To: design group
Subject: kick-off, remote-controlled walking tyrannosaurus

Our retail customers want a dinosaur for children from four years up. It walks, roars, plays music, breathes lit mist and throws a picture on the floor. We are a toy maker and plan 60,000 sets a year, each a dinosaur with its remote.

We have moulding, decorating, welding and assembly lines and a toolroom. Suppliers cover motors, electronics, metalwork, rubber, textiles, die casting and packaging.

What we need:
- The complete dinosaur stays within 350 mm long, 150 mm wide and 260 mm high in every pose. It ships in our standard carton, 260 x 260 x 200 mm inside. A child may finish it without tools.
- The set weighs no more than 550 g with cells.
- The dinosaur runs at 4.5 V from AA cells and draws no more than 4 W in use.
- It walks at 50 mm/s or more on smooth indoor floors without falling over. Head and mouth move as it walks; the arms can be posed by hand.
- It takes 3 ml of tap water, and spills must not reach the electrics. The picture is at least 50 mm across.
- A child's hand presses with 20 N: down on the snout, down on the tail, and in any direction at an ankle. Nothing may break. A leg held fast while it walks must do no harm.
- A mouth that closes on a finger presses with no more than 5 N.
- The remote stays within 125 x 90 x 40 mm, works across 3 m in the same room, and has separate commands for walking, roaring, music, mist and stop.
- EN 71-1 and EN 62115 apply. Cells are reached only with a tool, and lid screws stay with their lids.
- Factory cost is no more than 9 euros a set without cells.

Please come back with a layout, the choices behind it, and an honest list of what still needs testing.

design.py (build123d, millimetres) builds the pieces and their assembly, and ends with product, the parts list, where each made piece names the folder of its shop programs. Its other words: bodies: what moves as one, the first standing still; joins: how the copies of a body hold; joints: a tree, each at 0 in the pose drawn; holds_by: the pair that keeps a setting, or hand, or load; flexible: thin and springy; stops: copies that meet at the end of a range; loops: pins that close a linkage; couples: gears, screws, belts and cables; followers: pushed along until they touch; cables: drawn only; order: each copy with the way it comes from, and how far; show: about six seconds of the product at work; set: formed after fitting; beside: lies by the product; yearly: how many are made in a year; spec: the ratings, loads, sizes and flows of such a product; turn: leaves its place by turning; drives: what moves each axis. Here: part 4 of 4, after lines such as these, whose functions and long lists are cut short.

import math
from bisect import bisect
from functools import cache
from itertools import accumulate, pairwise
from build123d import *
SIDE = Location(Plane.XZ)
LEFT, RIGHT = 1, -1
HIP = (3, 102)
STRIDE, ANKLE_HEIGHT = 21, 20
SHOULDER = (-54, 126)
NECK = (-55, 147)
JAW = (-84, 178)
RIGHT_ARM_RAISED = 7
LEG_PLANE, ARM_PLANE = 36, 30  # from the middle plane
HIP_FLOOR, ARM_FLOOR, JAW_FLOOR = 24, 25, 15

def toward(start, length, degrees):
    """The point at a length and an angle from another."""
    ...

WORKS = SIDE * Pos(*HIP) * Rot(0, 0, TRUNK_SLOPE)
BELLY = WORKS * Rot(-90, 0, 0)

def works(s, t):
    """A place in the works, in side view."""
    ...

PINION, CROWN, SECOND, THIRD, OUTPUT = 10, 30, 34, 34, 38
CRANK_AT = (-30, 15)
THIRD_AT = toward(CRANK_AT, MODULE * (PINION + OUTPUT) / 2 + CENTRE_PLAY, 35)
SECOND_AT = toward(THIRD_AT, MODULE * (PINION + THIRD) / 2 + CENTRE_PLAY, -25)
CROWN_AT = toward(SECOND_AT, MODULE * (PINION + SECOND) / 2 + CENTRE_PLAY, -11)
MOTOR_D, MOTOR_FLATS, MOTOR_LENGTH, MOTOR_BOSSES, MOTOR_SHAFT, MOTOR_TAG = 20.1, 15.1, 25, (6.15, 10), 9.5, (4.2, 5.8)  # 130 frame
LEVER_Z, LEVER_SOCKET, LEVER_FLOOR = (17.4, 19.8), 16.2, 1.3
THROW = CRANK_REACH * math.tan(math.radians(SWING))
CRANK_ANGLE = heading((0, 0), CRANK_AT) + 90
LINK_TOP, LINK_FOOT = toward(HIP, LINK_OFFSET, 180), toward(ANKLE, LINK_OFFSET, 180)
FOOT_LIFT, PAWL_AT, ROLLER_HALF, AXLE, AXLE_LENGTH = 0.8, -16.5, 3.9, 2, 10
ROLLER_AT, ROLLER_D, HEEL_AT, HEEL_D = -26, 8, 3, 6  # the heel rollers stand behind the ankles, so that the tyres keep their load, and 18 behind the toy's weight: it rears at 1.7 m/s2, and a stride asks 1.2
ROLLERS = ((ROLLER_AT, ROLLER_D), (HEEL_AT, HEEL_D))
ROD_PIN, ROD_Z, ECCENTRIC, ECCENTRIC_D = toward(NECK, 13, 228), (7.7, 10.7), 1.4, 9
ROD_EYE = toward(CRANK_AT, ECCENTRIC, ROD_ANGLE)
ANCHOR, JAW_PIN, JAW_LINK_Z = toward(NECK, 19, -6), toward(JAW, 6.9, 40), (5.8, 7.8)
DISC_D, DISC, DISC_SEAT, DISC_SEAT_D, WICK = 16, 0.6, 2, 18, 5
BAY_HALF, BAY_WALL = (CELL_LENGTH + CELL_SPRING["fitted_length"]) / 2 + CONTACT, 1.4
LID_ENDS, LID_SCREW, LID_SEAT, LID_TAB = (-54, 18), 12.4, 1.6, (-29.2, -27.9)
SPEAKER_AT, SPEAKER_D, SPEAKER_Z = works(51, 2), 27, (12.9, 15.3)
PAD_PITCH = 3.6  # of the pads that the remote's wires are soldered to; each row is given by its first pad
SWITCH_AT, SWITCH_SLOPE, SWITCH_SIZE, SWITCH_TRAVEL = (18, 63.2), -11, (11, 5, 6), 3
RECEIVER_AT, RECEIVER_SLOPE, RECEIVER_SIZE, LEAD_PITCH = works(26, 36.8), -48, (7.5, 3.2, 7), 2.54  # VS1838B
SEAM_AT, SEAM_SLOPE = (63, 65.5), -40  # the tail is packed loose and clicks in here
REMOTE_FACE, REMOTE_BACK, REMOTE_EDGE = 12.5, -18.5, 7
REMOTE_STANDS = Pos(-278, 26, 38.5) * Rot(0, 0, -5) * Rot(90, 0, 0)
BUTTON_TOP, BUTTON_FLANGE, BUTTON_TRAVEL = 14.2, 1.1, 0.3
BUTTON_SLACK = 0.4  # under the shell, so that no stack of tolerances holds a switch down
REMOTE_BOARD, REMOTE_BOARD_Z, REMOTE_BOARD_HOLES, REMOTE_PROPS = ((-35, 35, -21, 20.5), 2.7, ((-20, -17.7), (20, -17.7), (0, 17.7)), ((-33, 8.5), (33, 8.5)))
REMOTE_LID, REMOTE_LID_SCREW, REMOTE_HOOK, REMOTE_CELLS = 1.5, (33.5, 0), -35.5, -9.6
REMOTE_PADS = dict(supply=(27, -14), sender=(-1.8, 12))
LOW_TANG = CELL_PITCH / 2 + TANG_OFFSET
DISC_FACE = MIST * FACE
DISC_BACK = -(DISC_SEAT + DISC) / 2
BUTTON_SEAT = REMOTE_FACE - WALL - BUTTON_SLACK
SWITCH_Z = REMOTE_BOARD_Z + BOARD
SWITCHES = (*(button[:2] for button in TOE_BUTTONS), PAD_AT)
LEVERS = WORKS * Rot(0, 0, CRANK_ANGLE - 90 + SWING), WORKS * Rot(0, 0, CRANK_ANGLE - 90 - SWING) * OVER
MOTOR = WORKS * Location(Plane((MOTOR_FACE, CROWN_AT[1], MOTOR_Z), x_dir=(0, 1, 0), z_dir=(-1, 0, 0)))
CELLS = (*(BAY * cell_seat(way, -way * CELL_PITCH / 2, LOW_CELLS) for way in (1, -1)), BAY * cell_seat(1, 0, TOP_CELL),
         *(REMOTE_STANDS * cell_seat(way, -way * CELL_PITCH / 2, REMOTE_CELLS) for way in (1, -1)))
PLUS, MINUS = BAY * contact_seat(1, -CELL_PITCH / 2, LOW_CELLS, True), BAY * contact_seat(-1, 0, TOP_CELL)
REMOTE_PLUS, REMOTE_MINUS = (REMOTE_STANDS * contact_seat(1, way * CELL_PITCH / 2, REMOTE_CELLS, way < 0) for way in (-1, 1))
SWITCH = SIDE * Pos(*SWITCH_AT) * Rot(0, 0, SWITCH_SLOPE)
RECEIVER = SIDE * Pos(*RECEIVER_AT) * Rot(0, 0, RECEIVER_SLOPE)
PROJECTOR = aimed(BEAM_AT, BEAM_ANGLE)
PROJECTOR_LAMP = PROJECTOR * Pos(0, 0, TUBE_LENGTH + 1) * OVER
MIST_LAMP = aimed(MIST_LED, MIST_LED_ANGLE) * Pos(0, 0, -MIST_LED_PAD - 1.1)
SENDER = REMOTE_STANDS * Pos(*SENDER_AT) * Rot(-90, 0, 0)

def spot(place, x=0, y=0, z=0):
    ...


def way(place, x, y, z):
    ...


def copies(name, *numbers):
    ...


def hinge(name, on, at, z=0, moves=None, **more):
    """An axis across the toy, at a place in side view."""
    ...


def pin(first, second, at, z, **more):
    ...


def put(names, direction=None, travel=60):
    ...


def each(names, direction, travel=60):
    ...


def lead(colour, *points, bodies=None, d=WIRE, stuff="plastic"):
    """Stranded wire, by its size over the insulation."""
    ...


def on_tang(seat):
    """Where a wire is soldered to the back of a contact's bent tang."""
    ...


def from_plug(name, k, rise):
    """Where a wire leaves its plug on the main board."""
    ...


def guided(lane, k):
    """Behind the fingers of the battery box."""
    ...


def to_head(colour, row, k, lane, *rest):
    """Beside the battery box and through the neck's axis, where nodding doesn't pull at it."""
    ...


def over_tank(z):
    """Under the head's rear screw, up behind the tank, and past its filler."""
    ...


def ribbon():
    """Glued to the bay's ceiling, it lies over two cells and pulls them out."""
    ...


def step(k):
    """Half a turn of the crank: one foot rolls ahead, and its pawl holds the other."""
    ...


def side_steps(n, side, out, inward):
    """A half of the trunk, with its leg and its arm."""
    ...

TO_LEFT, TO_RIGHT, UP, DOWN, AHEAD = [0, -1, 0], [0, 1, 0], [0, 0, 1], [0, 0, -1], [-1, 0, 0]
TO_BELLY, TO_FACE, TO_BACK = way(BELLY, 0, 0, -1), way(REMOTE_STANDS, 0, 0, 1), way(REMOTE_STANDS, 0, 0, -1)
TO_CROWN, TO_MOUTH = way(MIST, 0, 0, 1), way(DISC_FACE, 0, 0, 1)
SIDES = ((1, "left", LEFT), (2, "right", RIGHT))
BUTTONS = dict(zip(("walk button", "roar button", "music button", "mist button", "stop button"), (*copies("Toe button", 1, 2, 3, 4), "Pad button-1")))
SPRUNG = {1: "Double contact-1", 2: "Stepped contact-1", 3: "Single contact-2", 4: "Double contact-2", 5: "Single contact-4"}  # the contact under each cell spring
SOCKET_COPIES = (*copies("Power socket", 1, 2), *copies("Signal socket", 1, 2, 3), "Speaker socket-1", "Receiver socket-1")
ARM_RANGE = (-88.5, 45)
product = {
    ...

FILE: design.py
    "bodies": {
        "trunk": ["Trunk left-1", "Trunk right-1"],
        # The output gear turns with the crank only until the clutch slips
        "crank": ["Crank shaft-1", "Crank-1", "Crank-2", "Output gear-1", "Clutch-1", "Clutch spring-1", "Eccentric-1"],
        "third gear": ["Third gear-1"], "second gear": ["Second gear-1"], "crown gear": ["Crown gear-1"],
        "rotor": ["Motor shaft-1", "Pinion-1"],
        **{f"{side} leg": [f"{side.title()} leg outer-1", f"{side.title()} leg inner-1", f"Hip lever-{n}", f"Hip screw-{n}", *copies("Leg screw", 2 * n - 1, 2 * n)] for n, side, _ in SIDES},
        **{f"{side} link": [f"Leg link-{n}"] for n, side, _ in SIDES},
        **{f"{side} foot": [f"Foot-{n}", f"Sole-{n}", f"Link pin-{n}", *copies("Axle", 2 * n - 1, 2 * n), *copies("Sole screw", 2 * n - 1, 2 * n)] for n, side, _ in SIDES},
        **{f"{side} pawl": [f"Pawl-{n}"] for n, side, _ in SIDES},
        **{f"roller {2 * n - 1}": [f"Roller-{n}", f"Tyre-{n}"] for n, _, _ in SIDES}, **{f"roller {2 * n}": [f"Heel roller-{n}"] for n, _, _ in SIDES},
        **{f"{side} arm": [f"{side.title()} arm-1", f"Friction ring-{n}", f"Arm washer-{n}", f"Arm screw-{n}"] for n, side, _ in SIDES},
        "head": ["Head left-1", "Head right-1", *copies("Head screw", 1, 2, 3), "Eye-1", "Eye-2", "Upper teeth-1", "Tank-1", "Tank lid-1", "Filler ring-1", "Filler plug-1", "Wick-1",
                 "Disc gasket-1", "Mist disc-1", "Disc clamp-1", "Clamp screw-1", "Clamp screw-2", "Mouth LED-1", "Projector tube-1", "Lens-1", "Film-1", "Projector LED-1", "Wire sleeve-1"],
        "neck rod": ["Neck rod-1"], "jaw": ["Jaw left-1", "Jaw right-1", "Jaw screw-1", "Lower teeth-1", "Tongue-1"], "jaw link": ["Jaw link-1"],
        "switch": ["Switch knob-1"],
        # A cap only lies on its plunger, which stays behind when the cap is drawn up against the shell
        **{name: [cap, f"Tact plunger-{k}"] for k, (name, cap) in enumerate(BUTTONS.items(), 1)},
    },
    "joins": [
        ["Pinion-1", "Motor shaft-1", "press"], *([f"{side} leg outer-1", f"{side} leg inner-1", "glue"] for side in ("Left", "Right")),
        *([f"Crank-{n}", "Crank shaft-1", "press"] for n in (1, 2)), *([f"Link pin-{n}", f"Foot-{n}", "press"] for n in (1, 2)),
        *([f"Tyre-{n}", f"Roller-{n}", "press"] for n in (1, 2)), *([name, "Main board-1", "solder"] for name in SOCKET_COPIES),
        *([name, "Battery box-1", "stake"] for name in ("Single contact-1", "Single contact-2", "Double contact-1", "Stepped contact-1")),
        *([name, "Remote back-1", "stake"] for name in ("Single contact-3", "Single contact-4", "Double contact-2")),
        *([f"Cell spring-{k}", name, "solder"] for k, name in SPRUNG.items()),
        *([name, "Remote board-1", "solder"] for name in (*copies("Tact switch", 1, 2, 3, 4, 5), "Indicator LED-1")),
        ["Tail left-1", "Trunk left-1", "snap"], ["Tail right-1", "Trunk right-1", "snap"],
        ["Tank lid-1", "Tank-1", "weld"], ["Filler plug-1", "Tank lid-1", "press"], ["Wick-1", "Tank-1", "press"], ["Wire sleeve-1", "Head left-1", "clamp"],
        ["Screw keeper-1", "Lid screw-1", "clamp"], ["Screw keeper-2", "Remote lid screw-1", "clamp"],
        ["Eye-1", "Head left-1", "glue"], ["Eye-2", "Head right-1", "glue"], ["Upper teeth-1", "Head left-1", "glue"], ["Mouth LED-1", "Head left-1", "glue"],
        ["Lower teeth-1", "Jaw left-1", "glue"], ["Tongue-1", "Lower teeth-1", "glue"],
        *([name, "Projector tube-1", "glue"] for name in ("Lens-1", "Film-1", "Projector LED-1")),
        ["Projector tube-1", "Head left-1", "glue"], ["Speaker-1", "Trunk left-1", "glue"], ["Infrared LED-1", "Remote back-1", "glue"],
    ],
    "joints": [
        hinge("crank", "trunk", works(*CRANK_AT)),
        *(hinge(name, "trunk", works(*at)) for name, at in (("third gear", THIRD_AT), ("second gear", SECOND_AT), ("crown gear", CROWN_AT))),
        {"name": "rotor", "type": "hinge", "on": "trunk", "moves": "rotor", "at": spot(MOTOR), "axis": way(MOTOR, 0, 0, 1)},
        *(hinge(f"{side} hip", "trunk", HIP, s * HIP_FLOOR, f"{side} leg") for _, side, s in SIDES),
        *(hinge(f"{side} link", "trunk", LINK_TOP, s * LEG_PLANE) for _, side, s in SIDES),
        *(hinge(f"{side} ankle", f"{side} leg", (HIP[0] + s * STRIDE, ANKLE_HEIGHT), s * LEG_PLANE, f"{side} foot") for _, side, s in SIDES),
        # The pawls let rollers 1 and 3 turn forward only
        *(hinge(f"roller {2 * n - 1 + k}", f"{side} foot", (HIP[0] + s * STRIDE + x, d / 2), s * LEG_PLANE) for n, side, s in SIDES for k, (x, d) in enumerate(ROLLERS)),
        *(hinge(f"{side} pawl", f"{side} foot", (HIP[0] + s * STRIDE + PAWL_AT, ROLLER_D / 2), s * LEG_PLANE, range=[-11, 0]) for _, side, s in SIDES),
        hinge("neck", "trunk", NECK, moves="head"), hinge("neck rod", "crank", works(*ROD_EYE), sum(ROD_Z) / 2),
        hinge("jaw", "head", JAW), hinge("jaw link", "trunk", ANCHOR, sum(JAW_LINK_Z) / 2),
        *(hinge(f"{side} shoulder", "trunk", SHOULDER, s * ARM_FLOOR, f"{side} arm", range=[end + RIGHT_ARM_RAISED * (s == RIGHT) for end in ARM_RANGE],
                holds_by=[f"Friction ring-{n}", f"Trunk {side}-1"]) for n, side, s in SIDES),
        {"name": "switch", "type": "slide", "on": "trunk", "moves": "switch", "at": spot(SWITCH), "axis": way(SWITCH, 1, 0, 0), "range": [0, SWITCH_TRAVEL], "holds_by": ["Switch knob-1", "Switch-1"]},
        *({"name": name, "type": "slide", "on": "trunk", "moves": name, "at": spot(REMOTE_STANDS, *at, BUTTON_SEAT), "axis": TO_BACK, "range": [-BUTTON_SLACK, BUTTON_TRAVEL]} for name, at in zip(BUTTONS, SWITCHES)),
    ],
    "stops": [
        *({"joint": f"{side} shoulder", "at": end + RIGHT_ARM_RAISED * (s == RIGHT), "between": [f"{side.title()} arm-1", f"Trunk {side}-1"]} for _, side, s in SIDES for end in ARM_RANGE),
        *({"joint": "switch", "at": end, "between": ["Switch knob-1", "Switch-1"]} for end in (0, SWITCH_TRAVEL)),
        *({"joint": name, "at": -BUTTON_SLACK, "between": [cap, "Remote front-1"]} for name, cap in BUTTONS.items()),
        *({"joint": name, "at": BUTTON_TRAVEL, "between": [f"Tact plunger-{k}", f"Tact switch-{k}"]} for k, name in enumerate(BUTTONS, 1)),
    ],
    "loops": [
        *(pin(f"{side} leg", "crank", works(*toward(CRANK_AT, s * THROW, CRANK_ANGLE)), s * sum(LEVER_Z) / 2, type="slot", along=way(LEVERS[n - 1], 1, 0, 0)) for n, side, s in SIDES),
        *(pin(f"{side} link", f"{side} foot", (LINK_TOP[0] + s * STRIDE, ANKLE_HEIGHT), s * LEG_PLANE) for _, side, s in SIDES),
        pin("neck rod", "head", ROD_PIN, sum(ROD_Z) / 2), pin("jaw link", "jaw", JAW_PIN, sum(JAW_LINK_Z) / 2),
    ],
    "couples": [
        {"follows": "third gear", "drive": "crank", "ratio": -OUTPUT / PINION, "between": ["Third gear-1", "Output gear-1"]},
        {"follows": "second gear", "drive": "third gear", "ratio": -THIRD / PINION, "between": ["Second gear-1", "Third gear-1"]},
        {"follows": "crown gear", "drive": "second gear", "ratio": -SECOND / PINION, "between": ["Crown gear-1", "Second gear-1"]},
        {"follows": "rotor", "drive": "crown gear", "ratio": CROWN / PINION, "between": ["Pinion-1", "Crown gear-1"]},
    ],
    "followers": [{"joint": f"{side} pawl", "between": [f"Pawl-{n}", f"Roller-{n}"], "toward": 1} for n, side, _ in SIDES],
    # 0.8 mN m x 131.8 x 0.53 for the four meshes; the clutch sets the peak.
    "drives": [{"joint": "crank", "by": ["Motor-1", "Motor shaft-1"], "rated": 0.056, "peak": 0.078, "speed": 364, "brake": False}],
    "beside": ["Remote back-1"],
    # Toy: 4.5 V from three AA cells, through the belly switch and a 1.1 A resettable fuse; 0.8 A with everything on. Q4 guards against reversed cells.
    #   Motor, 0.3 A, 0.4 A while the clutch slips: Q1, red and black; U1 reads the shunt R8, and cuts a motor that stalls (0.8 A) within a second.
    #   Red joins the motor's plus tag to the supply: the shaft turns clockwise, seen from its end, and each leg pushes on its slow stroke.
    #   Mist disc, 0.35 A: Q2 and the tapped coil L1, yellow pair. Speaker, 0.1 A in pulses of 0.53: Q3, from the voice chip U2, white pair.
    #   Mouth LED, 10 mA: a pin of U1 and R4, blue pair. Projector LED, 10 mA: a pin of U1 and R5, green pair. Receiver, 1 mA: an input of U1, three wires.
    #   Seen on its lens with its legs down, the receiver has output (orange), ground (black) and supply (red) from left to right.
    #   Every lead ends in a keyed plug on the main board. The pad button of the remote stops everything; the belly switch cuts the supply.
    # Remote: 3 V from two AA cells, through a 0.2 A resettable fuse and the reverse guard Q2. Infrared LED, 50 mA while it sends: Q1 and R2, red and black.
    "cables": [
        lead("red", on_tang(PLUS), spot(WORKS, 9.5, -8.5, LOW_TANG), spot(WORKS, 15, -15.5, 11), spot(WORKS, 24, -19, 8), spot(SWITCH, -3, 9, 3), spot(SWITCH, -3, SWITCH_SIZE[1] + 2, 0.4)),
        lead("red", *from_plug("supply", 1, 2.5), spot(WORKS, 26, -14.5, -6), spot(SWITCH, -0.5, 9.5, -3), spot(SWITCH, 0, SWITCH_SIZE[1] + 2, -0.4)),
        lead("black", *from_plug("supply", 0, 4), spot(WORKS, 14, -8, -10), *guided(3, 0), spot(WORKS, -52, -1, -11), spot(WORKS, -52, 4, -7), on_tang(MINUS)),
        *(lead(colour, *from_plug("motor", k, 2.5), spot(WORKS, 46 + k, 3, -7), spot(MOTOR, x, 8, -MOTOR_LENGTH - 9 + k), *(spot(MOTOR, x, MOTOR_TAG[1], -MOTOR_LENGTH - z) for z in (5, 3)))
          for k, (colour, x) in enumerate((("black", MOTOR_TAG[0]), ("red", -MOTOR_TAG[0])))),
        *(lead("white", *from_plug("speaker", k, 2.5), spot(WORKS, 53 - k, -10 - k, -3.5), spot(WORKS, 55.5 - 1.2 * k, -8, 2.5), spot(WORKS, 56.5 - 1.2 * k, -7, 7.5), spot(WORKS, 55 - 3 * k, -6.5, SPEAKER_Z[0])) for k in (0, 1)),
        *(lead(colour, *from_plug("receiver", k, 4), spot(WORKS, 49.5 + k, 8, -9), spot(WORKS, 49 + k, 22, -6 - k), spot(WORKS, 43, 28.5, LEAD_PITCH * (1 - k) - 1), spot(RECEIVER, 7, -RECEIVER_SIZE[1] / 2, LEAD_PITCH * (1 - k)))
          for k, colour in enumerate(("orange", "black", "red"))),
        *(to_head("yellow", "mist", k, 0, *over_tank(-5.7 - k), spot(DISC_FACE, 15.5, 2.5 + k, 0), *(spot(DISC_FACE, x, k - 0.5, z) for x, z in ((11.5, 0.7), (7.5, 0.65), (5.3, DISC_BACK + DISC)))) for k in (0, 1)),
        *(to_head("blue", "mouth", k, 1, *over_tank(-7.7 - k), spot(SIDE, -102, 215.5, -2 - 2 * k), spot(MIST_LAMP, 2.54 * k - 1.27, 0, -3)) for k in (0, 1)),
        *(to_head("green", "projector", k, 2, spot(SIDE, -60, 188, -2 * k), spot(PROJECTOR_LAMP, 2.54 * k - 1.27, 0, -8), spot(PROJECTOR_LAMP, 2.54 * k - 1.27, 0, -3)) for k in (0, 1)),
        lead("red", on_tang(REMOTE_PLUS), spot(REMOTE_STANDS, BAY_HALF, -12.7, 1.4), spot(REMOTE_STANDS, *REMOTE_PADS["supply"], REMOTE_BOARD_Z)),
        lead("black", on_tang(REMOTE_MINUS), spot(REMOTE_STANDS, 29, 7, 1.4), spot(REMOTE_STANDS, 30, -8, 1), spot(REMOTE_STANDS, REMOTE_PADS["supply"][0] + PAD_PITCH, REMOTE_PADS["supply"][1], REMOTE_BOARD_Z)),
        *(lead(colour, spot(REMOTE_STANDS, REMOTE_PADS["sender"][0] + k * PAD_PITCH, REMOTE_PADS["sender"][1], SWITCH_Z), spot(REMOTE_STANDS, 3.6 * k - 1.8, 15, 7.5), spot(REMOTE_STANDS, 3.6 * k - 1.8, 22, 6), spot(SENDER, 2.54 * k - 1.27, 0, -3))
          for k, colour in enumerate(("black", "red"))),
        ribbon(),
    ],
    "order": [
        *side_steps(1, "Left", TO_LEFT, TO_RIGHT),
        *side_steps(2, "Right", TO_RIGHT, TO_LEFT),
        {"group": "motor", "steps": [put(["Motor-1", "Motor shaft-1"]), put("Pinion-1", way(MOTOR, 0, 0, 1), 10)]},
        {"group": "left crank", "steps": [put("Crank-1"), put("Crank shaft-1", TO_RIGHT, 15)]},
        {"group": "gearbox", "steps": [
            put("Gearbox left-1"), put("@left crank", TO_LEFT, 40), put(copies("Gear shaft", 1, 2, 3), TO_RIGHT, 30),
            *each(["Neck rod-1", "Eccentric-1", "Crown gear-1", "@motor", "Second gear-1", "Third gear-1", "Clutch-1", "Output gear-1", "Clutch spring-1", "Gearbox right-1"], TO_RIGHT, 40),
            put(copies("Gearbox screw", 1, 2, 3, 4), TO_RIGHT, 25), put("Crank-2", TO_RIGHT, 15)]},
        *({"group": f"contact {k}", "steps": [put(name), put(f"Cell spring-{k}", way(CELLS[k - 1], 0, 0, 1), 10)]} for k, name in SPRUNG.items()),
        {"group": "battery box", "steps": [put("Battery box-1"), *each(["@contact 3", "@contact 2", "@contact 1", "Single contact-1"], TO_BELLY, 40)]},
        {"group": "disc", "steps": [put("Disc gasket-1"), put("Mist disc-1", TO_MOUTH, 5)]},
        {"group": "mist unit", "steps": [
            put("Tank-1"), *each(["Tank lid-1", "Filler ring-1"], TO_CROWN, 10), *each(["Wick-1", "@disc", "Disc clamp-1"], TO_MOUTH, 22), put(copies("Clamp screw", 1, 2), TO_MOUTH, 20)]},
        {"group": "main board", "steps": [put("Main board-1"), put(list(SOCKET_COPIES), TO_RIGHT, 10)]},
        {"group": "projector", "steps": [put("Projector tube-1"), put("Lens-1", way(PROJECTOR, 0, 0, -1), 10), *each(["Film-1", "Projector LED-1"], way(PROJECTOR, 0, 0, 1), 15)]},
        {"group": "tail", "steps": [put("Tail left-1"), put("Tail right-1", TO_RIGHT, 25), put(copies("Tail screw", 1, 2), TO_RIGHT, 30)]},
        {"group": "lower teeth", "steps": [put("Lower teeth-1"), put("Tongue-1", UP, 12)]},
        {"group": "remote board", "steps": [put("Remote board-1"), *(put([f"Tact switch-{k}", f"Tact plunger-{k}"], TO_FACE, 10) for k in (1, 2, 3, 4, 5)), put("Indicator LED-1", TO_FACE, 10)]},
        {"group": "remote", "steps": [
            put("Remote back-1"), *each(["@contact 4", "@contact 5", "Single contact-3"], TO_BACK, 25), *each(["@remote board", "Infrared LED-1"], TO_FACE, 20),
            put(copies("Remote board screw", 1, 2, 3), TO_FACE, 20), put(list(BUTTONS.values()), TO_FACE, 20), put("Remote front-1", TO_FACE, 20),
            put(copies("Remote screw", 1, 2, 3, 4), TO_BACK, 30), *each([*copies("Cell", 4, 5), "Screw keeper-2"], TO_BACK, 25),
            {"put": ["Remote lid-1"], "turn": {"at": spot(REMOTE_STANDS, REMOTE_HOOK, 0, REMOTE_BACK), "axis": way(REMOTE_STANDS, 0, 1, 0), "angle": 20}, "from": way(REMOTE_STANDS, 0.85, 0, -0.53), "travel": 25},
            put("Remote lid screw-1", TO_BACK, 15)]},
        put("@left side"),
        *each(["Speaker-1", "@left head", "@main board"], TO_RIGHT), put(copies("Board screw", 1, 2), TO_RIGHT),
        *each(["@battery box", "@gearbox"], TO_RIGHT), put(["Switch-1", "Switch knob-1"], TO_RIGHT),
        *each(["Receiver-1", "Jaw link-1", "@mist unit", "@projector", "Mouth LED-1", "Wire sleeve-1"], TO_RIGHT),
        put([name.replace("socket", "plug") for name in SOCKET_COPIES], TO_RIGHT), put("@right head", TO_RIGHT),
        put([*copies("Head screw", 1, 2, 3), "Jaw screw-1"], TO_RIGHT),
        {"put": ["@lower teeth"], "path": [[0, 0, 2.5], [-45, 0, 0]]}, put("Upper teeth-1", AHEAD, 45),
        put("@right side", TO_RIGHT, 80), put(copies("Trunk screw", 1, 2, 3, 4, 5), TO_RIGHT),
        put("Filler plug-1", TO_CROWN, 15), put("@tail", way(SIDE * Rot(0, 0, SEAM_SLOPE), 1, 0, 0), 20),
        {"put": ["Cell-3"], "path": [way(BELLY, 0, y, z) for y, z in ((-1.2, -5.3), (-1.1, -3.3), (-1.2, -4), (0, -30))]}, *each([*copies("Cell", 1, 2), "Screw keeper-1"], TO_BELLY, 40),
        {"put": ["Battery lid-1"], "turn": {"at": spot(BELLY, LID_ENDS[0], 0, LID_TAB[0] - 4), "axis": TO_RIGHT, "angle": 20}, "from": way(BELLY, 0.85, 0, -0.53), "travel": 25},
        put("Lid screw-1", TO_BELLY, 30),
        put("@remote", UP, 20),
    ],
    "show": [
        {"move": {"walk button": BUTTON_TRAVEL}, "seconds": 0.3},
        *(step(k) for k in range(1, 5)),
        {"light": True, "move": {"walk button": 0, "left shoulder": -50, "right shoulder": -40}, "seconds": 1.2},
        *(step(k) for k in range(5, 9)),
        {"move": {"left shoulder": 0, "right shoulder": 0}, "seconds": 1},
    ],
    "spec": {"grams": 480, "volts": 4.5, "watts": 4,
             "loads": [{"on": name, "newtons": 20, "way": DOWN, "at": spot(SIDE, *at)} for name, at in (("Head left-1", (-120, 226)), ("Tail left-1", (160, 14.5)))]},  # a child's hand
}
